Builders of packaging machines and small machine tools need a rotary servo motor with cables, for axes that start, stop and reverse all day. It bolts to the machine, turns a coupling or belt pulley directly, and runs from a servo drive in a nearby cabinet. The machines are hosed down, so the body must keep out dust and water jets. The axes are horizontal and need no holding brake. The drive provides overload protection and the emergency stop.

| Need | Target or limit |
|---|---|
| Volume | 12,000 a year |
| Torque | 3.61 N m continuous at stall, 9 N m for 1 s |
| Speed and output | 4500 rpm, 950 W |
| Drive | 230 V three-phase; 8 A rms continuous, 21 A rms for 1 s |
| Feedback | 2000 lines a turn, index, three commutation signals; 5 V, at most 0.2 A |
| Shaft load | 470 N radial in the middle of the shaft end, 70 N axial either way |
| Bearing life (L10) | 10,000 h at 470 N and 4500 rpm |
| Mounting | IEC 60072 FF100: spigot 80 h7, 3 mm high; four M6 screws on 100 mm |
| Shaft end | 16 h6, 30 mm long, ending 35 mm from the mounting face; key 5 × 5 × 25 |
| Frame | 86 mm square |
| Length behind mounting face | at most 160 mm |
| Cable outlets | one side only, at most 62 mm from the axis |
| Mass with leads | at most 4.2 kg |
| Leads | at least 0.85 m; each holds an 80 N pull |
| Machine's plugs | round plastic: size 13 with 9 ways, size 17 with 28 ways |
| Protection | body IP65; drive end IP65 as an option |
| Surroundings | up to 40 °C, on a metal mounting plate |

# The design

**What the brief comes down to**

- 4500 rpm is 471 rad/s, so 950 W asks for 2.0 N m at top speed. Stall, at 3.61 N m, sets the copper.
- The front bearing works hardest, because the 470 N acts outside both bearings.
- The 160 mm must hold flange, winding, two bearings and encoder in a row.

**Getting 3.61 N m out of an 86 mm frame**

1. *Neodymium magnets on the rotor's surface.* Ferrite gives about a third of the flux, so the core would need about three times its 63 mm, more than the whole room. Eight poles of N42SH, about 3.5 mm thick, face a 43.5 mm bore. The torque needs 3.61 / 0.02175 = 166 N at the bore, or 19 kPa over its surface, which is moderate for a motor without a fan. A 40 mm core would need 1.6 times the current, and 2.5 times the heat in each length of wire.

2. *Twelve teeth, one coil on each.* In a distributed winding the phases cross at the ends. Allowing 20 mm for each overhang, against 8.5 mm here, puts the rear at 167 mm.

3. *A closed stator ring, wound by needle.* Separate teeth take more copper, but twelve joints then decide how round the bore is, and the running gap is only 0.55 mm. Each coil has 100 turns of 0.45 mm wire, four coils in parallel to a phase, in star: 0.43 Ω a phase. The design point is 10 A crest (7.1 A rms) at stall, or 0.36 N m/A. The hot winding then loses 3 × 7.1² × 0.43 × 1.4 = 91 W.

4. *Voltage.* At 4500 rpm the back EMF is 0.36 × 471 / 1.5 × 1.22 = 138 V rms between phases with hot magnets, and about 150 V with cold ones, which leaves the drive room to push current.

5. *Two rotor packs from one sheet.* Cogging repeats every 15°. The magnet tabs stand 3.75° off the key, and the rear pack is turned over, so the two rows stand 7.5° apart and their cogging opposes. At top speed each 11.2 g magnet pulls outward with 0.0112 × 471² × 0.0193 = 48 N, or 0.12 MPa on its glue. A glass band backs the glue up.

**Keeping the stator still when hot**

6. *Extruded 6063 housing, stator shrunk in.* A cast housing with 1° of draft would taper by 1.7 mm a side over its 98.5 mm, all to be bored away. The extrusion has its fins and its corner channels for the M6 screws from the start. The 0.1 mm interference is lost at 0.1 / (76 × 11×10⁻⁶) = 120 K above room temperature, so a 1.5 mm spring pin also stands in a notch of the core. At 9 N m it would carry 9 / 0.037 = 243 N, against about 800 N in single shear.

**A shaft loaded from outside**

7. *A 6203 in front and a 6201 behind, 97 mm apart.* The load acts 29.5 mm ahead of the front bearing: 470 × 126.5 / 97 = 613 N in front, 143 N behind. With 9.5 kN the 6203 lasts (9500 / 613)³ million turns, about 13,800 h at 4500 rpm. A slimmer 6003, at about 6 kN, lasts only 3,500 h. The 6203 is fixed in the flange and takes axial load both ways. Preload and axial load, 50 + 70 = 120 N, stay under a fifth of the radial load, too little to shorten its life. The 6201 floats against a 50 N wave washer, because housing and shaft expand differently.

8. *C45 shaft.* Bending peaks at the 16.5 mm relief under the front bearing's rear edge: 13,200 / 441 = 30 MPa before notch effects. It reverses every turn, and even a notch factor of 4 makes 120 MPa, against a fatigue limit of about 250 MPa. The key sees 1125 / (2 × 20) = 28 MPa at 9 N m.

**Reading 2000 lines behind a floating bearing**

9. *An encoder with its own bearings.* A disc straight on the shaft would be shorter. But at the 19 mm track radius, 0.05 mm of eccentricity is 2.6 mrad, and one line is 3.1 mrad. On its own spindle the disc is centred to 0.005 mm, under a tenth of a line. A flat stainless spring lets the encoder body follow the shaft's run-out and holds it against twist.

10. *Commutation.* The core's keyway, a flat on the shaft and a flat on the encoder hub bring the tracks within 4° of the magnets. Slots in the spring trim 5° each way.

**Water, wires and earth**

11. *Three O-rings and two capped outlets.* Each 1.5 mm cord lies in a 1.2 mm gland, squeezed 20%. The cap screws end in blind threads. The flange has a seat for a 17 × 30 × 5 lip seal, fitted only where needed, since it adds friction.

12. *Leads.* The power lead has three phases and earth, 1.25 mm² each; a metre drops 7.1 × 0.0175 / 1.25 = 0.1 V. The phases plug onto tabs on a ring board behind the winding. The earth core runs to a screw on the rear bracket, and bare clamped faces carry earth to the housing. The feedback lead has fifteen wires and a plug that passes the cover's opening. A ferrule on each jacket sits behind a rib of its cap and takes the pull.

**How the pieces are made**

- Flange, rear bracket, encoder cover: A380, die cast, the first two with ribs and pockets, then machined on seats and faces. Cores need draft and even walls.
- Housing: sawn extrusion, bored from both ends, anodised with seats and end faces masked.
- Stator and rotor sheets: 0.5 mm M400-50A, stamped, baked into packs by their own varnish.
- Shaft: turned, milled, ground on its fits. Encoder body and hub, balance rings: turned.
- Bearing retainer, spring mount: stamped.
- Phase ring, encoder board: etched FR4. Labels: die-cut PET film.
- Tooth insulators, caps, dust ring: moulded PBT-GF30. Grommets: moulded NBR. Shaft protector: moulded LDPE.
- Bought: bearings, magnets, wire, slot paper and wedges, code disc, light source, connectors and their box, seals and fasteners.

**Order of assembly**

1. Stack the stator, insulate and wind it, push in the wedges, solder the phase ring and varnish.
2. Heat the housing, slide the stator in, drive the pin.
3. Feed in the power lead, plug its terminals, fit the cap.
4. Press rings and packs on the shaft; glue and band the magnets; balance.
5. Fit the front bearing and its retainer in the flange. Press on the rear bearing, then the flange unit, and snap in the circlip from the front.
6. Guide the rotor into the stator; screw on the flange.
7. Fit the rear bracket, drawing the earth core through, and screw down the lug.
8. Draw the encoder onto the shaft with its centre screw, trim it to the back EMF, tighten the mount.
9. Pass the feedback plug through the cover and plug it in; fit cover and cap, then connectors, key, labels and shaft protector.

For service, four screws free the cover. The encoder's plug faces a quarter turn from the outlet, which leaves slack in the wires to lift the cover. A new encoder must be trimmed again.

**Check against the brief**

| Target | Verdict |
|---|---|
| Volume | dies and moulds suit 12,000 a year; cost not worked out |
| 3.61 N m at stall | to be tested for heat; 7.1 A rms is within the drive's 8 A |
| 9 N m for 1 s | to be tested; 25 A crest before saturation, the drive gives 30 A |
| 4500 rpm, 950 W | voltage met, 150 V of 230 V; heating with iron loss to be tested |
| Feedback | line count and signals met; current to be tested |
| Shaft load | met: 120 MPa at the shaft's notches, of about 250; 70 N axial rests on solid shoulders outward, and inward on a circlip and three M3 screws, good for over 1 kN |
| Bearing life | met by calculation, 13,800 h at the front, of 10,000 h |
| Mounting, shaft end, plugs | met: spigot 80 h7 × 3, four 6.6 mm holes on 100 mm; shaft 16 h6 × 30, ending at 35 mm, key 5 × 5 × 25; 9 and 28 ways |
| Frame | met, 86 mm |
| Length | met, 144.2 mm with the label, of 160 mm |
| Outlets | met, 55 mm of 62 mm, on one side |
| Mass | met, 3.72 kg of 4.2 kg |
| Leads | length met, just under 1 m for 0.85 m; 80 N pull to be tested |
| IP65 | to be tested; drive end only with the optional seal |
| 40 °C | to be tested |

Weak spots, of which the first two are still open:

- At stall in 40 °C air the encoder is estimated to reach 95 °C, and its plug is rated for 105 °C. The winding has no temperature sensor, so the drive's limit on continuous current is the only guard and must be set to 7.1 A rms. Both temperatures must be measured before release; if they run too high, the encoder needs a hotter-rated plug and the winding a longer core, which takes less current.
- The 21 A peak exceeds the continuous ratings of the power pins (13 A) and phase terminals (14 A), and relies on lasting one second. Their makers must still give a one-second rating; if it falls short, the terminals must grow and the buyer be asked for a larger plug.
- The rear bracket's corners stand in line with the M6 mounting screws, so these need an angled key.
- Without power the shaft turns freely.

To the buyer: the connectors are not sealed, and a hosed power plug could give a 230 V shock. So each motor comes with a bought polycarbonate box, IP65 and 240 × 160 × 90 mm, which takes that room on the machine, within reach of the leads. The longer mated pair measures about 2 × 64.5 = 129 mm, which leaves some 50 mm at each end for its leads. A split entry in each end opens to let the plugs in, then closes round the leads with rubber blocks that are peeled to their size. The instructions forbid switching on until both pairs lie in the closed box. Please confirm that the machine has room for it; until you do, the shock hazard isn't closed. The box is packed loose, so it is neither in the 3.72 kg nor in the model that follows.

design.py (build123d, millimetres) builds the pieces and their assembly, and ends with product, the parts list, where each made piece names the folder of its shop programs. Its other words: bodies: what moves as one, the first standing still; joins: how the copies of a body hold; joints: a tree, each at 0 in the pose drawn; holds_by: the pair that keeps a setting, or hand, or load; loose: taken away before the rest moves; flexible: thin and springy; cables: drawn only; order: each copy with the way it comes from, and how far; show: about six seconds of the product at work; stands: false if it is held, hung or bolted down; mounted: what a wall, door or bench holds; part_of: the larger machine; in_place: wound, tied or threaded where it sits; yearly: how many are made in a year; spec: the ratings, loads, sizes and flows of such a product; drives: what moves each axis; tools: tool points with their payload; tolerances: datums, sizes and fits that matter, by piece. Part 1 of 3:

FILE: design.py
"""Brushless servo motor: 86 mm frame, 230 V, 3.61 N m, 4500 rpm, 2000 line encoder, flying leads."""
import math

from build123d import *

# Pieces on the motor's axis have it as their z, rising toward the rear; the outlets are on their -x side.
# A name that ends in _AT is a distance behind the mounting face. Round sizes are diameters unless they end in _R.

# Machine screws: all but the earth screw, which has a spring washer, go in with locking compound
CLEAR = {2: 2.4, 2.5: 2.9, 3: 3.4, 4: 4.5, 5: 5.5}  # ISO 273 medium
PITCH = {2: 0.4, 2.5: 0.45, 3: 0.5, 4: 0.7, 5: 0.8}
BODY_SCREW, RETAINER_SCREW, SMALL_SCREW, CENTRE_SCREW, EARTH_SCREW, BOARD_SCREW = 5, 3, 2.5, 4, 3, 2
DRILL_RUN_OUT = 2  # pitches of drilled hole under a blind thread
DRILL_POINT = 118

# Frame
SIDE = 86
AXIS_HEIGHT = SIDE / 2
ARM = 58  # width of each side, between the corner channels
TUBE = 85.5  # at the root of the corner channels
HOUSING_AT, BRACKET_AT, COVER_AT, END_AT = 10, 108.5, 122, 144
HOUSING_L, BRACKET_L, COVER_L = BRACKET_AT - HOUSING_AT, COVER_AT - BRACKET_AT, END_AT - COVER_AT
OUTER_DRAFT, INNER_DRAFT, CAST_FILLET = 2, 4, 1
LEAD_IN = 0.5
SPIGOT_SEAT, SPIGOT_L, SPIGOT_PLAY, SPIGOT_BORE = 77, 4.5, 0.04, 71
CORD, GLAND_DEPTH, GLAND_W, GLAND_FROM, SEAL_LEAD_IN = 1.5, 1.2, 2, 1.2, 1  # O-ring glands, 20 % squeeze
CAP_THREAD_L = 4.2  # blind, so that no water passes the caps' screws
BODY_SCREWS = [(x, y) for x in (-38, 38) for y in (-24, 24)]
POCKET_W = 9.5
RIBS, RIB_T, RIB_CORNER_R = 6, 2.5, 2  # of flange and bracket
RIM_POCKET_ID, RIM_WALL, RIM_POCKET_DEPTH, RIM_POCKET_R, RIM_DRAFT = 78.4, 1.5, 7.5, 1, 3  # cored out of the faces that meet the housing

# Bearings: bore, outside, width, over the inner ring
FRONT_BEARING, REAR_BEARING, ENCODER_BEARING = (17, 40, 12, 24.4), (12, 32, 10, 18.4), (12, 21, 5, 14.9)  # sealed 6203 and 6201, both of clearance C3, and 6801
FRONT_BEARING_AT, REAR_BEARING_AT = 3.5, 101.5
FRONT_BEARING_END = FRONT_BEARING_AT + FRONT_BEARING[2]
JOURNAL_FIT, JOURNAL_BAND, FLOAT_PLAY, BOND_PLAY, BALL_PLAY = 0.005, 0.004, 0.02, 0.02, 0.04  # k5 journals, G6 floating seat, bonded encoder bearings
BEARING_PROUD = 0.15  # the front bearing stands out of its seat, so that the retainer clamps it
REAR_WAVE, ENCODER_WAVE, WAVE_PRESS = (31.6, 26.4, 0.4, 1.6), (20.6, 18.2, 0.2, 1), 0.2  # preload washers: outside, bore, thick, fitted height; 3 and 2 high when free
FRONT_CIRCLIP, HUB_CIRCLIP = (16.2, 3.8, 2.3), (11.5, 3.3, 1.8)  # DIN 471 17 and 12: groove, lug, width
CIRCLIP_T, CIRCLIP_SLOT = 1, 1.1

# Front flange
FLANGE_CORNER, FLANGE_T, COLLAR_R, CAST_SIDE = 112, 6.5, 2, 87.2
PILOT, PILOT_H = 80, 3  # IEC 60072 FF100 spigot, h7
BOLT_CIRCLE, BOLT_HOLE = 100, 6.6  # IEC 60072 FF100, for M6
FRONT_POCKET_DEPTH = 5.5
RIM_SLOT_W, RIM_SLOTS = 3.2, ((12, 23), (52, 78))  # angles in each quarter
SEAL_SEAT, SEAL_BOSS, SEAL_CORE_OD, SEAL_CORE_TO = 30, 35.5, 59, 0.5  # H8, for the optional lip seal DIN 3760 17 x 30 x 5
FRONT_HUB, RECESS_OD, FRONT_WEB_AT, FRONT_WEB_T = 46, 76, 9, 3
FRONT_HUB_AT = FRONT_BEARING_END - BEARING_PROUD
RETAINER_CIRCLE, RETAINER_BOSS, RETAINER_THREAD_L = 50, 6.5, 6.7
RETAINER_ANGLES, BOARD_SCREW_ANGLES = (90, 210, 330), (0, 120, 240)
RETAINER_T, RETAINER_ID, RETAINER_OD, RETAINER_LOBE, RETAINER_BLEND_R = 2, 34, 46, 9.5, 3

# Housing
FLAT_W, FIN_W, FIN_GAP, OUTER_FIN_TOP, FIN_R = 34, 3, 3, 41.5, 1
EXTRUDED_BORE, SEAT_DEPTH, BODY_THREAD_L = 74, 5.5, 13.5
WINDOW_AT, WINDOW_L, WINDOW_W, WINDOW_R = 98.8, 9, 12, 3.5
STATOR_PIN, STATOR_PIN_L, STATOR_PIN_R, STATOR_PIN_GRIP = 1.5, 20, 37, 0.04  # it clocks the stator and stops it turning
NOTCH_W, NOTCH_REACH = 2, 9  # the end of the pin that stands in the stator springs open to 1.8
PIN_RIB_R, PIN_RIB_W = 35.4, 5

# Rear bracket
BRACKET_CORNER, REAR_POCKET_FLOOR = 101, 6
REAR_HUB, REAR_WEB_T, REAR_SHAFT_HOLE, REAR_RIB_TOP = 38, 3, 20, 0
REAR_HUB_END = REAR_BEARING_AT - BRACKET_AT
REAR_WEB_FRONT = REAR_HUB_END + REAR_BEARING[2] + REAR_WAVE[3]
REAR_WEB_BACK = REAR_WEB_FRONT + REAR_WEB_T
ENCODER_RECESS = 69.5
SPIGOT_FLARE = 1.5  # the front spigot's mouth is bevelled away from the live phase tabs
EARTH_R, EARTH_ANGLE, EARTH_BOSS = 30, -12, 8  # the earth screw goes in from behind, once the bracket is on
EARTH_WAY_R, EARTH_WAY_ANGLE, EARTH_WAY = 29, 20, (11, 7)  # the lug passes the web here

# Encoder cover
CUP, CUP_EDGE_R = 80.5, 14
LUG_W, LUG_H, LUG_T, LUG_R, LUG_EDGE_R, LUG_BLEND_R = 53, 82, 4, 3, 1, 0.8
COVER_SCREWS = [(x, y) for x in (-23, 23) for y in (-37, 37)]
PAD_FACE, PAD_W, PAD_H, PAD_EDGE_R, PAD_BLEND_R = 40.5, 37, 21.5, 2.5, 3
COVER_SEAT, COVER_MOUTH, COVER_WALL = 75, 74.5, 2.5
PAD_BOSS, PAD_BOSS_X = 6, -36.5
OPENING_CORNERS, OPENING_R, OPENING_DEPTH = ((-4.5, 6.75), (-0.25, 2.5)), 3.25, 5.5  # under the feedback cap, from its screws; the encoder's plug passes it

# Shaft
SHAFT_END, SHAFT_OUT, SHAFT_END_L = 16, 35, 30  # ISO 286 h6; a coupling or pulley stops on its shoulder, 2 clear of the pilot
KEY_W, KEY_L, KEY_DEPTH, KEY_FROM_END, KEY_ANGLE = 5, 25, 3, 3, 240  # DIN 6885 A
KEYWAY_W, KEYWAY_L = KEY_W - 0.03, KEY_L + 0.2  # P9
END_THREAD, END_THREAD_L, CENTRE_ANGLE, CENTRE_MOUTH = 5, 12.5, 60, 1.3  # tapped centres, their mouths in thread diameters
SHAFT_COLLAR, CORE_SEAT, CORE_FIT, REAR_SHOULDER, TAIL_NECK, TAIL = 23, 20, 0.06, 16, 10, 8  # the core's seat is knurled
TAIL_L, TAIL_THREAD_L, TAIL_PLAY = 10, 11, 0.02
CORE_KEYWAY_W, CORE_KEYWAY_X, NECK_FLAT_X = 5, 8.5, 4.3  # in line with the key, they clock the magnets and the encoder's hub
RELIEF_W, RELIEF_DEPTH = 1.3, 0.25  # grinding reliefs

# Stator: 12 teeth, one coil of 100 turns of 0.45 wire on each, four in parallel to a phase, in star
# 0.43 ohm a phase, 3.6 N m at 10 A crest with hot magnets, 150 V rms between phases at 4500 rpm
# Over its enamel the wire fills 60 % of the room beside the needle's way.
TEETH, STATOR_ANGLE = 12, 15
STATOR_OD, STATOR_FIT, STATOR_BORE = 76, 0.1, 43.5
STACK_AT, STACK_L, SHEET = 27, 63, 0.5
SHEETS = round(STACK_L / SHEET)
STACK_END = STACK_AT + STACK_L
TOOTH_W, SHOE_BACK, SLOT_BACK, SLOT_MOUTH, SLOT_R = 6, 22.8, 33.6, 2.2, 0.5  # along and across a tooth
LINER_T, LINER_OVER, LINER_LIP_TO = 0.2, 2, 27.5  # the liners overlap the insulators, and their lips lie along the coils
WEDGE_W, WEDGE_HEAD_TO, WEDGE_TO = 3.2, 23.7, 32.5
SADDLE_H, COIL_BEND_R, NEEDLE_WAY = 2.8, 0.8, 1.8  # the winding needle runs between two coils
INNER_CHEEK, OUTER_CHEEK = (1, 9.6, 5.5), (1.6, 14, 8.5)  # thick, wide, high
POST, POST_H, MOULD_DRAFT = 1.2, 2.2, 1
POST_R = SLOT_BACK + OUTER_CHEEK[0] / 2
WIRE, COIL_PAD_R, COIL_PAD_ANGLE, COIL_PAD_HOLE = 0.45, 31.5, 7.5, 0.8
PHASE_RING_OD, PHASE_RING_ID, PHASE_RING_T, POST_HOLE = 73, 44, 1.6, 1.4
PHASE_RING_AT = STACK_END + OUTER_CHEEK[2]
PHASE_TOP_AT = PHASE_RING_AT + PHASE_RING_T
PHASE_TABS = {"U": (243, -125), "V": (93, 125), "W": (303, -125)}  # angle on the ring, and heading of the blade from the radius there
PHASE_TAB_R, BLADE, BLADE_Z, LEG_W, LEG_L, LEG_PITCH, LEG_HOLE = 32, (8, 2.8, 0.5), 2.4, 0.9, 3, 2.5, 1.2  # DIN 46244 2.8 x 0.5
TERMINAL, TERMINAL_FROM, TERMINAL_GRIP = (16, 5, 3), 1.5, 0.04  # DIN 46247

# Rotor: 8 poles of surface magnets on two bonded packs. The rear pack is turned over, which skews its magnets by half a period of the cogging.
POLES, CORE_OD, TAB_W, TAB_H = 8, 35, 1.2, 0.8
CORE_KEY_PLAY = 0.15  # of the key in each sheet's bore
MAGNET_OD, MAGNET_ROWS, MAGNET_PLAY, GLUE_LINE, BAND_T = 42, 2, 0.1, 0.04, 0.2
ROW_L, ROW_SHEETS, ROW_TURN = STACK_L / MAGNET_ROWS, SHEETS // MAGNET_ROWS, 360 / math.lcm(TEETH, POLES) / MAGNET_ROWS
MAGNET_L = ROW_L - 2 * MAGNET_PLAY
BALANCE_OD, BALANCE_T = 41, 3

# Encoder: heights from the front face of its body
# Keys and flats bring the disc's tracks within 4 degrees of the magnets; the mount's slots trim 5 degrees each way.
MOUNT_AT, MOUNT_T = 119, 0.3
ENCODER_AT = MOUNT_AT + MOUNT_T
ENCODER_TURN = -90  # its plug faces a quarter turn from the outlet, which gives the wires slack to lift the cover
MOUNT_RING, MOUNT_HOLE, MOUNT_FRAME, MOUNT_LINK, MOUNT_EAR, MOUNT_OD = 33, 19.5, 51, 6, 12, 66.5
STRUT_W, INNER_STRUT_L, OUTER_STRUT_L, STRUT_ROOT, SLIT = 0.8, 26, 32, 2.5, 1
MOUNT_SCREW_R, MOUNT_SWING, MOUNT_BOSS, BODY_SCREW_R, MOUNT_THREAD_L = 30, 10, 7, 13.25, 6.6
ENCODER_OD, ENCODER_BOSS, ENCODER_BOSS_H, ENCODER_H, ENCODER_LIP, LIP_OD, LIP_T = 54, 32, 7, 11, 18.5, 25, 1
ENCODER_BEARING_PITCH = ENCODER_BEARING[2] + ENCODER_WAVE[3]  # the washer presses the outer rings apart while they are bonded
ENCODER_SEAT_L = ENCODER_BEARING_PITCH + ENCODER_BEARING[2]
HUB_FROM, HUB_SHOULDER, HUB_SEAT, HUB_SEAT_FROM, DISC_Z, HUB_TOP = -2.3, 14.5, 18, 11.5, 12.5, 14.2
HUB_FLOOR, HUB_FLOOR_T, HUB_COUNTERBORE = 7.2, 3, 8
FINGER_L, FINGER_PLAY, DISC_FLAT_X = 3.5, 0.04, -5  # the hub's finger lies on the shaft's flat, and the disc on the hub's
TAIL_END_AT = ENCODER_AT + HUB_FLOOR
DISC_OD, DISC_T, TRACK_R, TRACK_ANGLE = 42, 1, 19, 60
DISC_PLAY = 0.1  # within it the disc is centred on its track to 0.005, under a microscope, and bonded
LED_CAN, LED_HOLE, LED_FLANGE, LED_PITCH, LED_LEG = 4.7, 4.8, 5.4, 2.54, 3  # TO-46
DUST_RING_H, DUST_RING_WALL, DUST_RING_BOSS, BOARD_SCREW_R = 4, 1.4, 4.8, 24
BOARD_Z, BOARD_T, BOARD_HOLE, BOARD_SCREW_HOLE = ENCODER_H + DUST_RING_H, 1.2, 9, 2.2
DOWEL, DOWEL_L, DOWEL_FIT, DOWEL_PLAY, DOWEL_ANGLES = 2.5, 10, 0.02, 0.05, (80, 260)  # they locate the sensor's board on the body
HEADER_X, HEADER_W, HEADER_L, HEADER_H, HEADER_WALL = -14, 17, 5.35, 4.2, 0.8  # Molex Pico-Clasp, 15 ways
PLUG_IN, PLUG_OUT, PLUG_RISE, PLUG_GRIP, CONTACT_Z = 3.5, 2, 0.1, 0.06, 1.6  # the contacts lie under the latch
LED_PAD_R, LED_PAD_ANGLES, LED_PAD_HOLE = 24, (38, 45), 0.8

# Outlet caps: z rises from the face that they are screwed to, x runs toward the motor's rear
LEAD, CORE, THIN_WIRE = 6.5, 2, 0.8
GASKET_T, GASKET_SQUEEZE, LEAD_GRIP, NOTCH_GRIP = 1.5, 0.3, 0.3, 0.15
POWER_BUSH_L, FEEDBACK_BUSH_L, BUSH_WALL = 5, 4, 0.8
LIMITER, LIMITER_BORE, LIMITER_HOLE, LIMITER_FLANGE, LIMITER_FLANGE_T = 4, 2.7, 4.1, 5.6, 0.5  # the screws clamp through these sleeves
LIMITER_SHORT = 0.1  # their flanges press the cap on its feet before they touch the metal
CAP_SEAT, FOOT_GAP = GASKET_T - GASKET_SQUEEZE, 0.3  # each cap stands on feet, which set the squeeze and keep it from rocking
CAP_DRAFT, CAP_EDGE_R, EAR_TOP, EAR_R, RELIEF_R, CAP_SCREW_Y = 2, 0.8, 4, 4, 2.9, 12.5
ARCH_R, ARCH_DRAFT = 4.3, 3
FERRULE, FERRULE_BORE, FERRULE_L, FERRULE_PLAY = 8, 6, 4, 0.1  # crimped on the end of each jacket, it anchors the lead behind a rib of the cap
COLLAR_DEPTH, ANCHOR_RIB_T, ANCHOR_LIP_T, ANCHOR_W = 2.2, 1.2, 1, 10.6  # depths are from the cap's outside, along the lead
FERRULE_DEPTH = COLLAR_DEPTH + ANCHOR_RIB_T
JACKET_DEPTH = FERRULE_DEPTH + FERRULE_L
ANCHOR_DEPTH = JACKET_DEPTH + ANCHOR_LIP_T
POWER_CAP_AT, POWER_CAP_FRONT, POWER_CAP_BACK, POWER_CAP_W, POWER_CAP_H, POWER_CAP_R = 101, -15.5, 5, 24, 12, 1.5
POWER_PLINTH, FEEDBACK_PLINTH = (11.5, POWER_CAP_W, 5), (6, 29, 1.5)  # back, width, corner radius
HEEL_FOOT_L, HEEL_FOOT_W = 2, 18
POWER_WALL, POWER_LEAD_Z, POWER_NOSE, NOSE_ROOT_R, NOSE_TIP_R = 1.8, 5.3, 4.5, 5.8, 3.9
FEEDBACK_CAP_AT, FEEDBACK_CAP_H, FEEDBACK_CAP_R = 137.5, 9.9, 2.5
FEEDBACK_FRONT, FEEDBACK_FRONT_W, FEEDBACK_BACK, FEEDBACK_BACK_W, FEEDBACK_W, FEEDBACK_SLANT = -11.5, 12, 6, 24, 28, 40
FEEDBACK_WALL, FEEDBACK_LEAD_Z, FEEDBACK_EXIT = 1.4, 4.25, 4  # exit: along the slanted wall from its front corner

# Shaft protector and labels
PROTECTOR_L, PROTECTOR_WALL, PROTECTOR_DRAFT, PROTECTOR_GRIP = 31, 1, 0.5, 0.2  # its closed end is stretched 1.3 % round the shaft
LABEL_T, LABEL_R, LABEL_SIZE, WARNING_SIZE = 0.2, 0.8, (27.5, 19.5), (12, 15)
RATING_LABELS, MARK_LABEL = [(27.5, 12.5), (58, 12.5)], (44, -13.5)  # behind the face, above the axis

# Circular plastic connectors, shell sizes 13 and 17: z runs from the mouth toward the lead
POWER_PLUG = dict(mouth=17.5, thread=20, flange_z=12.5, flange=21.5, ears=25.4, body=20.5, nut_z=28, nut=21.5, flutes=24, flute_l=10.5, neck=18.5, clamp_z=56, ring=22, length=64.5, insert_z=13)
FEEDBACK_PLUG = dict(mouth=24.5, thread=27, flange_z=11, flange=29, ears=32, body=25.5, nut_z=16, nut=26, flutes=28.5, flute_l=9, neck=18, clamp_z=38.5, ring=23, length=47, insert_z=11)
SHELL_WALL, SHELL_FLANGE_T, SHELL_ENGAGE, INSERT_T, SHELL_FLUTES, SHELL_EAR_ANGLE, PIN_RECESS = 1.3, 2, 5, 6, 8, 130, 1.5
SADDLE_W, SADDLE_T, SADDLE_SCREW_Y, SADDLE_SCREW, CLAMP_RING_T = 6, 5, 7.8, 2.9, 2
POWER_PIN, SIGNAL_PIN = (1.6, 19.5), (1, 17.5)  # across, long
PIN_BARREL, PIN_LANCE = 2, 0.3
POWER_PINS = [(3.8 * x, 3.8 * y) for y in (1, 0, -1) for x in (-1, 0, 1)]
SIGNAL_PINS = [(3.2 * (2.5 - row), 3.2 * (k - (n - 1) / 2)) for row, n in enumerate((3, 5, 6, 6, 5, 3)) for k in range(n)]
POWER_USED, SIGNAL_USED = (1, 2, 3, 5), (*range(9, 21), 22, 23, 24)  # U, V, W, earth; A, B, Z, S1, S2, S3 pairs, 5 V, common, shield
SLEEVE, SLEEVE_TAIL, SLEEVE_L, SLEEVE_TAIL_L = 8.3, 7.4, 17, 16


def polar(radius, angle):
    return radius * math.cos(math.radians(angle)), radius * math.sin(math.radians(angle))


def lean(height, angle):
    """How far a face drafted by that angle moves over a height."""
    return height * math.tan(math.radians(angle))


def lathe_profile(*points):
    """A section for revolving about z, through (diameter, z) points."""
    with BuildSketch(Plane.XZ) as section:
        Polygon(*[(d / 2, z) for d, z in points], align=None)
    return section.sketch


def tapped_hole(thread, depth):
    """A blind thread from z = 0 down, with the drilled hole and its point under it."""
    core, floor = thread - PITCH[thread], -depth - DRILL_RUN_OUT * PITCH[thread]
    with BuildPart() as hole:
        revolve(lathe_profile((0, 0), (thread, 0), (thread, -depth), (core, -depth), (core, floor), (0, floor - lean(core / 2, 90 - DRILL_POINT / 2))), Axis.Z)
    return hole.part


def spigot_points(seat, root, way):
    """The outside of a spigot with its O-ring gland, from its root to its tip."""
    d, gland = seat - SPIGOT_PLAY, seat - 2 * GLAND_DEPTH
    steps = [(d, 0), (d, GLAND_FROM), (gland, GLAND_FROM), (gland, GLAND_FROM + GLAND_W), (d, GLAND_FROM + GLAND_W), (d, SPIGOT_L - LEAD_IN), (d - LEAD_IN, SPIGOT_L)]
    return [(across, root + way * z) for across, z in steps]


def cored(sketch, depth):
    """What a die's core leaves open: the sketch sunk along its normal, drafted, with a fillet round its floor."""
    with BuildPart() as core:
        extrude(sketch, amount=depth, taper=INNER_DRAFT)
        floors = core.faces().filter_by(Plane.XY).group_by(Axis.Z)[-1 if sketch.faces()[0].normal_at().Z > 0 else 0]
        fillet([edge for floor in floors for edge in floor.edges()], CAST_FILLET)
    return core.part


def square_outline(corner):
    with BuildSketch() as outline:
        Rectangle(SIDE, SIDE)
        Circle(corner / 2, mode=Mode.INTERSECT)
    return outline.sketch


def screw_pockets(width=POCKET_W):
    """Room for the heads of the body screws, open to the sides."""
    with BuildSketch() as pockets:
        with Locations([(x + math.copysign(POCKET_W, x) / 2, y) for x, y in BODY_SCREWS]):
            SlotCenterToCenter(POCKET_W, width)
    return pockets.sketch


def rim_core(plan):
    """One pocket beside a spigot, sunk along the normal of its plan."""
    with BuildPart() as core:
        extrude(plan, amount=RIM_POCKET_DEPTH + LEAD_IN)
        draft(core.faces() - core.faces().filter_by(Plane.XY), Plane(plan), RIM_DRAFT)
        fillet(core.faces().filter_by(Plane.XY).sort_by(Axis(plan.center(), plan.normal_at()))[-1].edges(), CAST_FILLET / 2)
    return core.part


def rim_cores(quarter):
    pockets = [rim_core(plan) for plan in quarter.faces()]
    with BuildPart() as cores:
        add(pockets)
        mirror(about=Plane.YZ)
        mirror(about=Plane.XZ)
    return cores.part


# ---------------------------------------------------------------- frame

RETAINER_SCREWS = [polar(RETAINER_CIRCLE / 2, a) for a in RETAINER_ANGLES]


def flange_collar():
    """The collar with the housing's outline, blended into the back of the plate."""
    with BuildPart() as collar:
        with BuildSketch(Plane.XY.offset(FLANGE_T)) as outline:
            Circle(TUBE / 2)
            Rectangle(CAST_SIDE, ARM)
            Rectangle(ARM, CAST_SIDE)
            fillet(outline.vertices(), COLLAR_R)
        extrude(amount=HOUSING_AT - FLANGE_T + LEAD_IN, taper=OUTER_DRAFT)
        Cylinder(FLANGE_CORNER / 2, FLANGE_T, align=(Align.CENTER, Align.CENTER, Align.MIN))
        fillet(collar.faces().filter_by(Plane.XY).sort_by(Axis.Z)[1].inner_wires()[0].edges(), CAST_FILLET)
        split(bisect_by=Plane.XY.offset(FLANGE_T))
    return collar.part


def flange_cores():
    """The pockets between the ribs inside the pilot, and the ring round the seal's boss."""
    mouth = -PILOT_H - LEAD_IN
    with BuildSketch(Plane.XY.offset(mouth)) as sectors:
        Circle(RECESS_OD / 2)
        Circle(FRONT_HUB / 2, mode=Mode.SUBTRACT)
        with PolarLocations(RECESS_OD / 2, RIBS, RETAINER_ANGLES[0]):
            Rectangle(RECESS_OD / 2, RIB_T, mode=Mode.SUBTRACT)
        with Locations(RETAINER_SCREWS):
            Circle(RETAINER_BOSS / 2, mode=Mode.SUBTRACT)
        fillet(sectors.vertices(), RIB_CORNER_R + LEAD_IN / 2)
    with BuildSketch(Plane.XY.offset(mouth)) as ring:
        Circle(SEAL_CORE_OD / 2)
        Circle(SEAL_BOSS / 2, mode=Mode.SUBTRACT)
    return [cored(sectors.sketch, FRONT_WEB_AT - mouth), cored(ring.sketch, SEAL_CORE_TO - mouth)]


def flange_back_core():
    """The room for the coils' ends, round the bearing's hub and the retainer's bosses."""
    mouth = FRONT_HUB_AT + LEAD_IN
    with BuildSketch(Plane.XY.offset(mouth).rotated((0, 180, 0))) as room:
        Circle(SPIGOT_BORE / 2)
        Circle(FRONT_HUB / 2, mode=Mode.SUBTRACT)
        with Locations(RETAINER_SCREWS):
            Circle(RETAINER_BOSS / 2, mode=Mode.SUBTRACT)
        fillet([v for v in room.vertices() if abs(math.hypot(v.X, v.Y) - FRONT_HUB / 2) < 0.01 and abs(v.Y) > 1], RIB_CORNER_R)
    return cored(room.sketch, mouth - FRONT_WEB_AT - FRONT_WEB_T)


def flange_rim_cores():
    """Slots in the collar's back, which the housing covers."""
    with BuildSketch(Plane.XY.offset(HOUSING_AT + LEAD_IN).rotated((0, 180, 0))) as slots:
        for start, end in RIM_SLOTS:
            with BuildLine(mode=Mode.PRIVATE) as middle:
                CenterArc((0, 0), (RIM_POCKET_ID + RIM_SLOT_W) / 2, start, end - start)
            SlotArc(middle.edge(), RIM_SLOT_W)
    return rim_cores(slots.sketch)


def make_front_flange():
    seat, thread = FRONT_BEARING[1], tapped_hole(RETAINER_SCREW, RETAINER_THREAD_L)
    cores = [*flange_cores(), flange_back_core(), flange_rim_cores()]
    with BuildPart() as flange:
        extrude(square_outline(FLANGE_CORNER), amount=FLANGE_T)
        add(flange_collar())
        extrude(square_outline(FLANGE_CORNER), amount=HOUSING_AT, mode=Mode.INTERSECT)  # milled sides
        revolve(lathe_profile((0, -PILOT_H), (PILOT - 2 * LEAD_IN, -PILOT_H), (PILOT, LEAD_IN - PILOT_H), (PILOT, 0), (0, 0)), Axis.Z)
        revolve(lathe_profile((0, HOUSING_AT), *spigot_points(SPIGOT_SEAT, HOUSING_AT, 1), (SEAL_CORE_OD, HOUSING_AT + SPIGOT_L), (SEAL_CORE_OD, FRONT_HUB_AT), (0, FRONT_HUB_AT)), Axis.Z)
        revolve(lathe_profile((0, -PILOT_H), (SEAL_SEAT + 2 * LEAD_IN, -PILOT_H), (SEAL_SEAT, LEAD_IN - PILOT_H), (SEAL_SEAT, FRONT_BEARING_AT), (seat, FRONT_BEARING_AT),
                              (seat, FRONT_HUB_AT - LEAD_IN), (seat + 2 * LEAD_IN, FRONT_HUB_AT), (0, FRONT_HUB_AT)), Axis.Z, mode=Mode.SUBTRACT)
        for core in cores:
            add(core, mode=Mode.SUBTRACT)
        extrude(screw_pockets(), amount=FRONT_POCKET_DEPTH, mode=Mode.SUBTRACT)
        with Locations(BODY_SCREWS):
            Hole(CLEAR[BODY_SCREW] / 2)
        with PolarLocations(BOLT_CIRCLE / 2, 4, 45):
            Hole(BOLT_HOLE / 2)
        with Locations([(*p, FRONT_HUB_AT) for p in RETAINER_SCREWS]):
            add(thread, mode=Mode.SUBTRACT)
    return flange.part


def make_bearing_retainer():
    with BuildPart() as retainer:
        with BuildSketch() as plate:
            Circle(RETAINER_OD / 2)
            with Locations(RETAINER_SCREWS):
                Circle(RETAINER_LOBE / 2)
            fillet([v for v in plate.vertices() if abs(math.hypot(v.X, v.Y) - RETAINER_OD / 2) < 0.01 and abs(v.Y) > 1], RETAINER_BLEND_R)
            Circle(RETAINER_ID / 2, mode=Mode.SUBTRACT)
        extrude(amount=RETAINER_T)
        with Locations(RETAINER_SCREWS):
            Hole(CLEAR[RETAINER_SCREW] / 2)
    return retainer.part


def housing_section():
    with BuildSketch() as section:
        Rectangle(ARM, 2 * OUTER_FIN_TOP)
        Rectangle(ARM - 2 * (FIN_W + FIN_GAP), SIDE)
        for k in (0, 1):
            with GridLocations(FLAT_W + FIN_GAP + 2 * k * (FIN_W + FIN_GAP), SIDE, 2, 2):
                Rectangle(FIN_GAP, SIDE - ARM, mode=Mode.SUBTRACT)
        Rectangle(SIDE, ARM)
        Circle(TUBE / 2)
        fillet(section.vertices(), FIN_R)
    return section.sketch


def extruded_bore():
    """With the rib that takes the stator's pin."""
    with BuildSketch() as bore:
        Circle(EXTRUDED_BORE / 2)
        with PolarLocations(PIN_RIB_R, 1, STATOR_ANGLE):
            RectangleRounded(PIN_RIB_W, PIN_RIB_W, FIN_R / 2, align=(Align.MIN, Align.CENTER), mode=Mode.SUBTRACT)
        fillet([v for v in bore.vertices() if abs(math.hypot(v.X, v.Y) - EXTRUDED_BORE / 2) < 0.01 and abs(v.Y) > 1], FIN_R / 2)
    return bore.sketch


def seat_mouth(seat, face, way):
    """The lead-in over which an O-ring enters its seat."""
    return [(seat + SEAL_LEAD_IN, face), (seat, face + way * SEAL_LEAD_IN)]


def make_housing():
    shoulder, stack_end = STACK_AT - HOUSING_AT, STACK_END - HOUSING_AT + LEAD_IN
    side = Plane((-SIDE / 2, 0, 0), (0, 0, 1), (-1, 0, 0))
    body_thread, cap_thread = tapped_hole(BODY_SCREW, BODY_THREAD_L), tapped_hole(SMALL_SCREW, CAP_THREAD_L)
    with BuildPart() as housing:
        extrude(housing_section(), amount=HOUSING_L)
        extrude(extruded_bore(), amount=HOUSING_L, mode=Mode.SUBTRACT)
        revolve(lathe_profile((0, 0), *seat_mouth(SPIGOT_SEAT, 0, 1), (SPIGOT_SEAT, SEAT_DEPTH), (0, SEAT_DEPTH)), Axis.Z, mode=Mode.SUBTRACT)
        revolve(lathe_profile((0, HOUSING_L), *seat_mouth(SPIGOT_SEAT, HOUSING_L, -1), (SPIGOT_SEAT, stack_end + 2 * LEAD_IN), (STATOR_OD, stack_end), (STATOR_OD, shoulder), (0, shoulder)),
                Axis.Z, mode=Mode.SUBTRACT)
        with Locations(Plane.XY.offset(HOUSING_L), Plane.XY.rotated((180, 0, 0))), Locations(BODY_SCREWS):
            add(body_thread, mode=Mode.SUBTRACT)
        with Locations(polar(STATOR_PIN_R, STATOR_ANGLE)):
            Hole(STATOR_PIN / 2)
        with BuildSketch(side):
            with Locations((WINDOW_AT - HOUSING_AT, 0)):
                RectangleRounded(WINDOW_L, WINDOW_W, WINDOW_R)
        extrude(amount=-SIDE / 4, mode=Mode.SUBTRACT)
        with Locations(side), Locations([(POWER_CAP_AT - HOUSING_AT, y) for y in (-CAP_SCREW_Y, CAP_SCREW_Y)]):
            add(cap_thread, mode=Mode.SUBTRACT)
    return housing.part


def bracket_front_core():
    """The room round the rear bearing's hub, with the pockets between its ribs."""
    mouth, depth = REAR_HUB_END - 2 * LEAD_IN, REAR_RIB_TOP - REAR_HUB_END + 2 * LEAD_IN
    outer, hub = SPIGOT_BORE + 2 * lean(-SPIGOT_L - mouth, INNER_DRAFT), REAR_HUB - 2 * lean(2 * LEAD_IN, INNER_DRAFT)
    step, throat, flare_end = 2 * lean(depth, INNER_DRAFT), SPIGOT_BORE - 2 * lean(SPIGOT_FLARE, INNER_DRAFT), SPIGOT_FLARE - SPIGOT_L
    with BuildPart() as core:
        revolve(lathe_profile((hub, mouth), (throat + 2 * (flare_end - mouth), mouth), (throat, flare_end), (outer - step, REAR_RIB_TOP), (hub + step, REAR_RIB_TOP)), Axis.Z)
        with BuildSketch(Plane.XY.offset(REAR_RIB_TOP), mode=Mode.PRIVATE) as sectors:
            Circle((outer - step) / 2 - LEAD_IN)
            Circle((hub + step) / 2 + LEAD_IN, mode=Mode.SUBTRACT)
            with PolarLocations(SPIGOT_BORE / 2, RIBS, EARTH_ANGLE):
                Rectangle(SPIGOT_BORE / 2, RIB_T, mode=Mode.SUBTRACT)
            with PolarLocations(EARTH_R + EARTH_BOSS / 2, 1, EARTH_ANGLE):
                SlotCenterToCenter(EARTH_BOSS, EARTH_BOSS, mode=Mode.SUBTRACT)
            fillet(sectors.vertices(), RIB_CORNER_R - LEAD_IN)
        sunk = cored(sectors.sketch, REAR_WEB_FRONT - REAR_RIB_TOP)
        add(sunk)
    return core.part


def earth_way():
    with BuildPart() as core:
        with BuildSketch(Plane.XY.offset(REAR_WEB_FRONT)):
            with PolarLocations(EARTH_WAY_R, 1, EARTH_WAY_ANGLE):
                SlotOverall(*EARTH_WAY, rotation=90)
        extrude(amount=REAR_WEB_T, taper=INNER_DRAFT)
    return core.part


def bracket_rear_core():
    """The encoder's recess, with the two bosses for its spring mount."""
    mouth, seat = BRACKET_L + SPIGOT_L + 2 * LEAD_IN, MOUNT_AT - BRACKET_AT
    with BuildPart() as core:
        with BuildSketch(Plane.XY.offset(mouth).rotated((0, 180, 0)), mode=Mode.PRIVATE) as recess:
            Circle(ENCODER_RECESS / 2)
        sunk = cored(recess.sketch, mouth - REAR_WEB_BACK)
        add(sunk)
        with BuildSketch(Plane.XY.offset(REAR_WEB_BACK)):
            with PolarLocations(MOUNT_SCREW_R + MOUNT_BOSS / 2, 2, 90):
                SlotCenterToCenter(MOUNT_BOSS, MOUNT_BOSS + LEAD_IN)
        extrude(amount=seat - REAR_WEB_BACK, taper=INNER_DRAFT, mode=Mode.SUBTRACT)
    return core.part


def bracket_rim_cores():
    """The pockets in the front face. They keep clear of the body screws, and a rib parts them in the middle of each side."""
    with BuildSketch(Plane.XY.offset(-LEAD_IN)) as pockets:
        with Locations((RIB_T / 2, RIB_T / 2)):
            Rectangle((SIDE - RIB_T) / 2 - RIM_WALL, (SIDE - RIB_T) / 2 - RIM_WALL, align=Align.MIN)
        Circle(BRACKET_CORNER / 2 - RIB_T, mode=Mode.INTERSECT)
        Circle(RIM_POCKET_ID / 2, mode=Mode.SUBTRACT)
        add(screw_pockets(POCKET_W + 2 * RIM_WALL), mode=Mode.SUBTRACT)
        fillet(pockets.vertices(), RIM_POCKET_R)
    return rim_cores(pockets.sketch)


def make_rear_bracket():
    seat = REAR_BEARING[1] + FLOAT_PLAY
    with BuildPart() as bracket:
        extrude(square_outline(BRACKET_CORNER), amount=BRACKET_L)
        revolve(lathe_profile((0, 0), *spigot_points(SPIGOT_SEAT, 0, -1), (REAR_HUB + RIB_T, -SPIGOT_L), (REAR_HUB + RIB_T, REAR_HUB_END), (0, REAR_HUB_END)), Axis.Z)
        revolve(lathe_profile((0, BRACKET_L), *spigot_points(COVER_SEAT, BRACKET_L, 1), (0, BRACKET_L + SPIGOT_L)), Axis.Z)
        add([bracket_front_core(), bracket_rear_core(), bracket_rim_cores(), earth_way()], mode=Mode.SUBTRACT)
        revolve(lathe_profile((0, REAR_HUB_END), (seat + 2 * LEAD_IN, REAR_HUB_END), (seat, REAR_HUB_END + LEAD_IN), (seat, REAR_WEB_FRONT),
                              (REAR_SHAFT_HOLE, REAR_WEB_FRONT), (REAR_SHAFT_HOLE, REAR_WEB_BACK), (0, REAR_WEB_BACK)), Axis.Z, mode=Mode.SUBTRACT)
        extrude(Pos(0, 0, REAR_POCKET_FLOOR) * screw_pockets(), amount=BRACKET_L - REAR_POCKET_FLOOR, mode=Mode.SUBTRACT)
        with Locations(BODY_SCREWS):
            Hole(CLEAR[BODY_SCREW] / 2)
        with Locations(*COVER_SCREWS, *[polar(MOUNT_SCREW_R, a) for a in (90, 270)]):
            Hole(SMALL_SCREW / 2)
        with Locations(polar(EARTH_R, EARTH_ANGLE)):
            Hole(EARTH_SCREW / 2)
    return bracket.part


def cover_outside(stock=0):
    """Cup, screw lugs and outlet pad, with stock under the rim and on the pad."""
    grow, base = lean(stock, OUTER_DRAFT), Plane.XY.offset(-stock)
    with BuildPart() as pad:
        with BuildSketch(base):
            Rectangle(PAD_FACE + lean(PAD_H, OUTER_DRAFT) + grow + LEAD_IN, PAD_W + 2 * grow, align=(Align.MAX, Align.CENTER))
        extrude(amount=PAD_H + stock, taper=OUTER_DRAFT)
        fillet(pad.edges().group_by(Axis.Z)[-1].filter_by(Axis.X), PAD_EDGE_R)
    with BuildPart() as lugs:
        with BuildSketch(base):
            RectangleRounded(LUG_W + 2 * grow, LUG_H + 2 * grow, LUG_R + grow)
        extrude(amount=LUG_T + stock, taper=OUTER_DRAFT)
        fillet(lugs.edges().group_by(Axis.Z)[-1], LUG_EDGE_R)
    with BuildPart() as outside:
        with BuildSketch(base):
            Circle(CUP / 2 + grow)
        extrude(amount=COVER_L + stock, taper=OUTER_DRAFT)
        fillet(outside.edges().sort_by(Axis.Z)[-1], CUP_EDGE_R)
        for part, blend in ((lugs.part, LUG_BLEND_R), (pad.part, PAD_BLEND_R)):
            before = outside.part
            add(part)
            fillet([edge for edge in new_edges(before, part, combined=outside.part) if edge.center().Z > LEAD_IN], blend)
    return outside.part


def cover_core():
    """The room in the cup, which reaches on under the pad, and leaves a boss behind each of the cap's screws."""
    mouth = COVER_MOUTH / 2
    with BuildPart() as under_pad:
        with BuildSketch():
            Circle(mouth)
        extrude(amount=PAD_H - COVER_WALL, taper=OUTER_DRAFT)
        with BuildSketch():
            Rectangle(PAD_FACE, PAD_W - 2 * COVER_WALL, align=(Align.MAX, Align.CENTER))
        extrude(amount=PAD_H, taper=OUTER_DRAFT, mode=Mode.INTERSECT)
        fillet(under_pad.edges().group_by(Axis.Z)[-1], CAST_FILLET)
    with BuildPart() as core:
        with BuildSketch():
            Circle(mouth)
        extrude(amount=COVER_L - COVER_WALL, taper=OUTER_DRAFT)
        fillet(core.edges().sort_by(Axis.Z)[-1], CUP_EDGE_R - COVER_WALL)
        add(under_pad.part)
        with BuildSketch(Plane.XY.offset(COVER_L)):
            with Locations([(PAD_BOSS_X, y) for y in (-CAP_SCREW_Y, CAP_SCREW_Y)]):
                Circle(PAD_BOSS / 2 + LEAD_IN)
        extrude(amount=FEEDBACK_CAP_AT - PAD_BOSS / 2 - END_AT, taper=INNER_DRAFT, mode=Mode.SUBTRACT)
    return core.part


def cover_opening(wall=0):
    """The way for the feedback wires and their plug, about the screws of the cap; with a wall, the inside of its bush."""
    with BuildSketch() as opening:
        Polygon(*[(x, -y) for x, y in OPENING_CORNERS], *reversed(OPENING_CORNERS), align=None)
        offset(amount=OPENING_R - wall)
    return opening.sketch


def make_encoder_cover():
    pad, thread, opening = Plane((-PAD_FACE, 0, 0), (0, 0, 1), (-1, 0, 0)), tapped_hole(SMALL_SCREW, CAP_THREAD_L), cover_opening()
    with BuildPart() as cover:
        add(cover_outside())
        split(bisect_by=pad, keep=Keep.BOTTOM)  # the pad's milled face
        add(cover_core(), mode=Mode.SUBTRACT)
        revolve(lathe_profile((0, 0), *seat_mouth(COVER_SEAT, 0, 1), (COVER_SEAT, SEAT_DEPTH), (0, SEAT_DEPTH)), Axis.Z, mode=Mode.SUBTRACT)
        with Locations(COVER_SCREWS):
            Hole(CLEAR[SMALL_SCREW] / 2)
        with BuildSketch(pad):
            with Locations((FEEDBACK_CAP_AT - COVER_AT, 0)):
                add(opening)
        extrude(amount=-OPENING_DEPTH, mode=Mode.SUBTRACT)
        with Locations(pad), Locations([(FEEDBACK_CAP_AT - COVER_AT, y) for y in (-CAP_SCREW_Y, CAP_SCREW_Y)]):
            add(thread, mode=Mode.SUBTRACT)
    return cover.part


# ---------------------------------------------------------------- rotor

FRONT_JOURNAL, REAR_JOURNAL = FRONT_BEARING[0] + JOURNAL_FIT, REAR_BEARING[0] + JOURNAL_FIT
CORE_FROM, CORE_TO = STACK_AT - BALANCE_T, STACK_END + BALANCE_T + 2 * LEAD_IN
REAR_JOURNAL_END, TAIL_AT = REAR_BEARING_AT + REAR_BEARING[2] + 2 * LEAD_IN, TAIL_END_AT - TAIL_L
KEY_AT, SHOULDER_AT, NECK_FLAT_AT = -SHAFT_OUT + KEY_FROM_END + KEY_L / 2, SHAFT_END_L - SHAFT_OUT, REAR_JOURNAL_END + LEAD_IN


def shaft_steps():
    """(diameter, z) along the shaft's front and rear halves, each from its end to the collar."""
    def step(d, z, way):
        return [(d - 2 * LEAD_IN, z), (d, z + way * LEAD_IN)]

    front = [*step(SHAFT_END, -SHAFT_OUT, 1), (SHAFT_END, SHOULDER_AT), (FRONT_JOURNAL, SHOULDER_AT + LEAD_IN), (FRONT_JOURNAL, FRONT_BEARING_END), *step(SHAFT_COLLAR, FRONT_BEARING_END, 1)]
    rear = [*step(TAIL - TAIL_PLAY, TAIL_END_AT, -1), (TAIL - TAIL_PLAY, TAIL_AT), *step(TAIL_NECK, TAIL_AT, -1), (TAIL_NECK, REAR_JOURNAL_END), *step(REAR_JOURNAL, REAR_JOURNAL_END, -1),
            (REAR_JOURNAL, REAR_BEARING_AT), *step(REAR_SHOULDER, REAR_BEARING_AT, -1), (REAR_SHOULDER, CORE_TO), *step(CORE_SEAT + CORE_FIT, CORE_TO, -1),
            (CORE_SEAT + CORE_FIT, CORE_FROM), (SHAFT_COLLAR, CORE_FROM)]
    return front, rear


SHAFT_GROOVES = [(FRONT_CIRCLIP[0], FRONT_BEARING_AT - CIRCLIP_SLOT, CIRCLIP_SLOT), (FRONT_BEARING[0] - 2 * RELIEF_DEPTH, FRONT_BEARING_END - RELIEF_W, RELIEF_W),
                 (CORE_SEAT - 2 * RELIEF_DEPTH, CORE_FROM, RELIEF_W), (REAR_BEARING[0] - 2 * RELIEF_DEPTH, REAR_BEARING_AT, RELIEF_W)]  # floor, from, width


def make_shaft():
    front, rear = shaft_steps()
    with BuildPart() as shaft:
        revolve(lathe_profile((0, -SHAFT_OUT), *front, *reversed(rear), (0, TAIL_END_AT)), Axis.Z)
        for floor, z, width in SHAFT_GROOVES:
            revolve(lathe_profile((floor, z), (SHAFT_COLLAR, z), (SHAFT_COLLAR, z + width), (floor, z + width)), Axis.Z, mode=Mode.SUBTRACT)
        with BuildSketch(Plane((SHAFT_END / 2 - KEY_DEPTH, 0, KEY_AT), (0, 0, 1), (1, 0, 0))):
            SlotOverall(KEYWAY_L, KEYWAY_W)
        with BuildSketch(Plane((CORE_KEYWAY_X, 0, (STACK_AT + CORE_TO) / 2), (0, 0, 1), (1, 0, 0))):
            SlotCenterToCenter(CORE_TO - STACK_AT, CORE_KEYWAY_W)
        with BuildSketch(Plane((NECK_FLAT_X, 0, NECK_FLAT_AT), (0, 0, 1), (1, 0, 0))):
            Rectangle(TAIL_AT - NECK_FLAT_AT, TAIL_NECK, align=(Align.MIN, Align.CENTER))
        extrude(amount=KEY_DEPTH, mode=Mode.SUBTRACT)
        for end, thread, depth in ((Location((0, 0, -SHAFT_OUT), (180, 0, 0)), END_THREAD, END_THREAD_L), (Pos(0, 0, TAIL_END_AT), CENTRE_SCREW, TAIL_THREAD_L)):
            hole = tapped_hole(thread, depth)
            with Locations(end):
                add(hole, mode=Mode.SUBTRACT)
                CounterSinkHole(thread / 2, CENTRE_MOUTH * thread / 2, depth, CENTRE_ANGLE)
    return shaft.part


def make_rotor_lamination():
    with BuildPart() as lamination:
        with BuildSketch():
            Circle(CORE_OD / 2)
            with PolarLocations(CORE_OD / 2, POLES, ROW_TURN / 2):
                Rectangle(2 * TAB_H, TAB_W)  # these space the magnets
            Circle(CORE_SEAT / 2, mode=Mode.SUBTRACT)
            with Locations((CORE_KEYWAY_X + CORE_KEY_PLAY, 0)):
                RectangleRounded(CORE_KEYWAY_W, CORE_KEYWAY_W - CORE_KEY_PLAY, SHEET, align=(Align.MIN, Align.CENTER))  # key
        extrude(amount=SHEET)
    return lamination.part


def make_magnet():
    with BuildPart() as magnet:
        with BuildSketch() as arc:
            Circle(MAGNET_OD / 2)
            Circle(CORE_OD / 2 + GLUE_LINE, mode=Mode.SUBTRACT)
            with PolarLocations(CORE_OD / 2, POLES):
                Rectangle(CORE_OD / 2, TAB_W + 2 * MAGNET_PLAY, mode=Mode.SUBTRACT)
        extrude(arc.faces().sort_by_distance(polar(MAGNET_OD / 2, 180 / POLES))[0], amount=MAGNET_L)
    return magnet.part


def make_ring(outside, bore, height):
    with BuildPart() as ring:
        with BuildSketch():
            Circle(outside / 2)
            Circle(bore / 2, mode=Mode.SUBTRACT)
        extrude(amount=height)
    return ring.part


def make_balance_ring():
    with BuildPart() as ring:
        add(make_ring(BALANCE_OD, CORE_SEAT, BALANCE_T))
        chamfer(ring.edges().filter_by(GeomType.CIRCLE), LEAD_IN / 2)
    return ring.part


# ---------------------------------------------------------------- stator


def slot_outline():
    """The room for two coil sides, about the x axis between two teeth."""
    half = 180 / TEETH
    shoe, back = (Vector(x, TOOTH_W / 2).rotate(Axis.Z, -half) for x in (SHOE_BACK, SLOT_BACK))
    front, apex = (x / math.cos(math.radians(half)) for x in (SHOE_BACK, SLOT_BACK))
    with BuildSketch() as slot:
        Polygon((front, 0), (shoe.X, shoe.Y), (back.X, back.Y), (apex, 0), (back.X, -back.Y), (shoe.X, -shoe.Y), align=None)
        fillet([v for v in slot.vertices() if abs(v.Y) > 1], SLOT_R)
    return slot.sketch


def stator_notch():
    with BuildSketch() as notch:
        with Locations((STATOR_PIN_R, 0)):
            Circle(NOTCH_W / 2)
            Rectangle(STATOR_OD / 2 - STATOR_PIN_R + LEAD_IN, NOTCH_W, align=(Align.MIN, Align.CENTER))
    return notch.sketch


def make_stator_lamination():
    slot, notch = slot_outline(), stator_notch()
    with BuildPart() as lamination:
        with BuildSketch():
            Circle((STATOR_OD + STATOR_FIT) / 2)
            Circle(STATOR_BORE / 2, mode=Mode.SUBTRACT)
            with PolarLocations(0, TEETH, 180 / TEETH):
                add(slot, mode=Mode.SUBTRACT)
            with PolarLocations(SHOE_BACK, TEETH, 180 / TEETH):
                Rectangle(TOOTH_W, SLOT_MOUTH, mode=Mode.SUBTRACT)
            add(notch, mode=Mode.SUBTRACT)
        extrude(amount=SHEET)
    return lamination.part


def wedge_section():
    """A T in the slot: its head lies behind both shoes, and its stem stands in the needle's way between two phases."""
    slot, stem = slot_outline(), NEEDLE_WAY / 2 - LINER_T
    half = [(SHOE_BACK, WEDGE_W / 2), (WEDGE_HEAD_TO, WEDGE_W / 2), (WEDGE_HEAD_TO + WEDGE_W / 2 - stem, stem), (WEDGE_TO, stem)]
    with BuildSketch() as wedge:
        Polygon(*[(x, -y) for x, y in half], *reversed(half), align=None)
        add(slot, mode=Mode.INTERSECT)
    return wedge.sketch


def coil_sides():
    """What liner, wedge and needle leave of a slot."""
    slot, wedge = slot_outline(), wedge_section()
    with BuildSketch() as sides:
        add(slot)
        add(wedge, mode=Mode.SUBTRACT)
        offset(amount=-LINER_T, kind=Kind.INTERSECTION)
        Rectangle(STATOR_OD, NEEDLE_WAY, mode=Mode.SUBTRACT)
    return sides.sketch


def make_slot_liner():
    """Its lips shield the mouth from the wire while it is wound, and are then folded back along the coils."""
    slot, wedge, sides = slot_outline(), wedge_section(), coil_sides()
    with BuildPart() as liner:
        with BuildSketch():
            add(slot)
            add([wedge, sides], mode=Mode.SUBTRACT)
            with BuildSketch(mode=Mode.PRIVATE) as lane:
                add(slot)
                offset(amount=-LINER_T, kind=Kind.INTERSECTION)
                with Locations((LINER_LIP_TO, 0)):
                    Rectangle(STATOR_OD, NEEDLE_WAY, align=(Align.MIN, Align.CENTER), mode=Mode.INTERSECT)
            add(lane.sketch, mode=Mode.SUBTRACT)
        extrude(amount=STACK_L + 2 * LINER_OVER)
    return liner.part


def make_slot_wedge():
    section = wedge_section()
    with BuildPart() as wedge:
        extrude(section, amount=STACK_L + 2 * LINER_OVER)
    return wedge.part


def make_tooth_insulator():
    """It stands on the end of a tooth that lies along x: a saddle between two cheeks, and a post for the phase ring."""
    inner = SHOE_BACK - INNER_CHEEK[0] / 2
    with BuildPart() as insulator:
        for (thick, wide, high), x in ((INNER_CHEEK, inner), (OUTER_CHEEK, POST_R)):
            with BuildSketch():
                with Locations((x, 0)):
                    Rectangle(thick, wide)
            extrude(amount=high, taper=MOULD_DRAFT)
        with BuildSketch(Plane.YZ.offset(inner)) as saddle:
            Rectangle(TOOTH_W, SADDLE_H, align=(Align.CENTER, Align.MIN))
            fillet(saddle.vertices().group_by(Axis.Y)[-1], COIL_BEND_R - LINER_T)
        extrude(amount=POST_R - inner)
        with Locations((POST_R, 0, OUTER_CHEEK[2])):
            Cylinder(POST / 2, POST_H, align=(Align.CENTER, Align.CENTER, Align.MIN))
    return insulator.part

def make_coil():
    """The winding of the tooth along x, as one body, with its two ends standing up to the phase ring."""
    flank, middle = TOOTH_W / 2 + LINER_T, Plane.XY.offset(STACK_L / 2)
    bend = Axis((0, flank - COIL_BEND_R, STACK_L + SADDLE_H - COIL_BEND_R), (1, 0, 0))
    side = coil_sides().faces().sort_by(Axis.Y)[0]
    with BuildPart() as coil:
        with BuildSketch(middle):
            add(side, rotation=180 / TEETH)
        extrude(amount=bend.position.Z - STACK_L / 2, dir=(0, 0, 1))
        revolve(coil.faces().sort_by(Axis.Z)[-1], bend, 90)
        extrude(coil.faces().sort_by(Axis.Y)[0], amount=bend.position.Y)
        mirror(about=Plane.XZ)
        mirror(about=middle)
        with BuildSketch(Plane.XY.offset(STACK_L + SADDLE_H)):
            with Locations([polar(COIL_PAD_R, way * COIL_PAD_ANGLE) for way in (-1, 1)]):
                Circle(WIRE / 2)
        extrude(amount=OUTER_CHEEK[2] + POST_H - SADDLE_H)
    return coil.part


TOOTH_ANGLES = [STATOR_ANGLE + k * 360 / TEETH for k in range(TEETH)]
TAB_SEATS = {name: Location(polar(PHASE_TAB_R, angle), angle + heading) for name, (angle, heading) in PHASE_TABS.items()}
TAB_LEGS = {name: [tuple((seat * Pos(0, y)).position)[:2] for y in (-LEG_PITCH / 2, LEG_PITCH / 2)] for name, seat in TAB_SEATS.items()}


def make_phase_ring():
    with BuildPart() as board:
        add(make_ring(PHASE_RING_OD, PHASE_RING_ID, PHASE_RING_T))
        with PolarLocations(POST_R, TEETH, STATOR_ANGLE):
            Hole(POST_HOLE / 2)
        with Locations([polar(COIL_PAD_R, a + way * COIL_PAD_ANGLE) for a in TOOTH_ANGLES for way in (-1, 1)]):
            Hole(COIL_PAD_HOLE / 2)
        with Locations(*TAB_LEGS.values()):
            Hole(LEG_HOLE / 2)
    return board.part


def make_phase_tab():
    """Its legs stand through the board, and its blade lies along +x."""
    _, width, thick = BLADE
    with BuildPart() as tab:
        Box(thick, LEG_PITCH + LEG_W + 2 * thick, BLADE_Z + thick / 2, align=(Align.CENTER, Align.CENTER, Align.MIN))
        with GridLocations(0, LEG_PITCH, 1, 2):
            Box(thick, LEG_W, LEG_L, align=(Align.CENTER, Align.CENTER, Align.MAX))
        with Locations((0, 0, BLADE_Z)):
            Box(*BLADE, align=(Align.MIN, Align.CENTER, Align.CENTER))
        chamfer(tab.edges().filter_by(Axis.Z).group_by(Axis.X)[-1], width / 5)
    return tab.part


def make_phase_terminal():
    """Its mouth is at x = 0, and the core is crimped into its other end."""
    length, width, thick = BLADE
    with BuildPart() as terminal:
        Box(*TERMINAL, align=(Align.MIN, Align.CENTER, Align.CENTER))
        fillet(terminal.edges().filter_by(Axis.X), TERMINAL[2] / 3)
        Box(length, width + LEAD_IN / 2, thick - TERMINAL_GRIP, align=(Align.MIN, Align.CENTER, Align.CENTER), mode=Mode.SUBTRACT)
        with Locations(Plane.YZ.offset(TERMINAL[0])):
            Hole(CORE / 2, depth=TERMINAL[0] / 3)
    return terminal.part


# ---------------------------------------------------------------- encoder


def make_spring_mount():
    """A flat coupling of two pairs of struts. Twist only pulls and pushes them; they are long and slim, and bend
    to let the encoder follow the shaft's end and its run-out. Its slots trim the commutation."""
    inner_strut, outer_strut = MOUNT_RING / 2 + SLIT + STRUT_W / 2, MOUNT_FRAME / 2 + SLIT + STRUT_W / 2
    with BuildPart() as mount:
        with BuildSketch() as plate:
            Rectangle(MOUNT_FRAME, MOUNT_FRAME)
            Rectangle(OUTER_STRUT_L + 2 * STRUT_ROOT, 2 * outer_strut + STRUT_W)
            Rectangle(MOUNT_EAR, MOUNT_OD)
            Circle(MOUNT_OD / 2, mode=Mode.INTERSECT)
            fillet(plate.vertices(), STRUT_W)
            with BuildSketch(mode=Mode.PRIVATE) as windows:
                Circle(MOUNT_RING / 2 + SLIT)
                Rectangle(2 * inner_strut - STRUT_W, INNER_STRUT_L)
                Circle(MOUNT_RING / 2, mode=Mode.SUBTRACT)
                Rectangle(MOUNT_FRAME, MOUNT_LINK, mode=Mode.SUBTRACT)
                fillet(windows.vertices(), SLIT / 2)
            add(windows.sketch, mode=Mode.SUBTRACT)
            for radius, length, angle in ((inner_strut + (STRUT_W + SLIT) / 2, INNER_STRUT_L, 0), (outer_strut - (STRUT_W + SLIT) / 2, OUTER_STRUT_L, 90)):
                with PolarLocations(radius, 2, angle):
                    SlotOverall(length, SLIT, rotation=90, mode=Mode.SUBTRACT)
            Circle(MOUNT_HOLE / 2, mode=Mode.SUBTRACT)
            with PolarLocations(BODY_SCREW_R, 2):
                Circle(CLEAR[SMALL_SCREW] / 2, mode=Mode.SUBTRACT)
            for middle in (90, 270):
                with BuildLine(mode=Mode.PRIVATE) as swing:
                    CenterArc((0, 0), MOUNT_SCREW_R, middle - MOUNT_SWING / 2, MOUNT_SWING)
                SlotArc(swing.edge(), CLEAR[SMALL_SCREW], mode=Mode.SUBTRACT)
        extrude(amount=MOUNT_T)
    return mount.part


DOWELS = [polar(BOARD_SCREW_R, a) for a in DOWEL_ANGLES]


def make_encoder_body():
    seat, top = ENCODER_BEARING[1] + BOND_PLAY, ENCODER_SEAT_L + LIP_T
    with BuildPart() as body:
        revolve(lathe_profile((seat + LEAD_IN, 0), (ENCODER_BOSS - LEAD_IN, 0), (ENCODER_BOSS, LEAD_IN / 2), (ENCODER_BOSS, ENCODER_BOSS_H), (ENCODER_OD, ENCODER_BOSS_H),
                              (ENCODER_OD, ENCODER_H), (LIP_OD, ENCODER_H), (LIP_OD, top), (ENCODER_LIP, top), (ENCODER_LIP, ENCODER_SEAT_L), (seat, ENCODER_SEAT_L), (seat, LEAD_IN)), Axis.Z)
        with PolarLocations(BOARD_SCREW_R, 3):
            Hole(BOARD_SCREW / 2)
        with Locations(DOWELS):
            Hole((DOWEL - DOWEL_FIT) / 2)
        with Locations(polar(TRACK_R, TRACK_ANGLE)):
            Hole(LED_HOLE / 2)
        thread = tapped_hole(SMALL_SCREW, MOUNT_THREAD_L)
        with Locations(Plane.XY.rotated((180, 0, 0))), PolarLocations(BODY_SCREW_R, 2, ENCODER_TURN):
            add(thread, mode=Mode.SUBTRACT)
    return body.part


HUB_JOURNAL, HUB_SPIGOT = ENCODER_BEARING[0] - BOND_PLAY, ENCODER_BEARING[0]
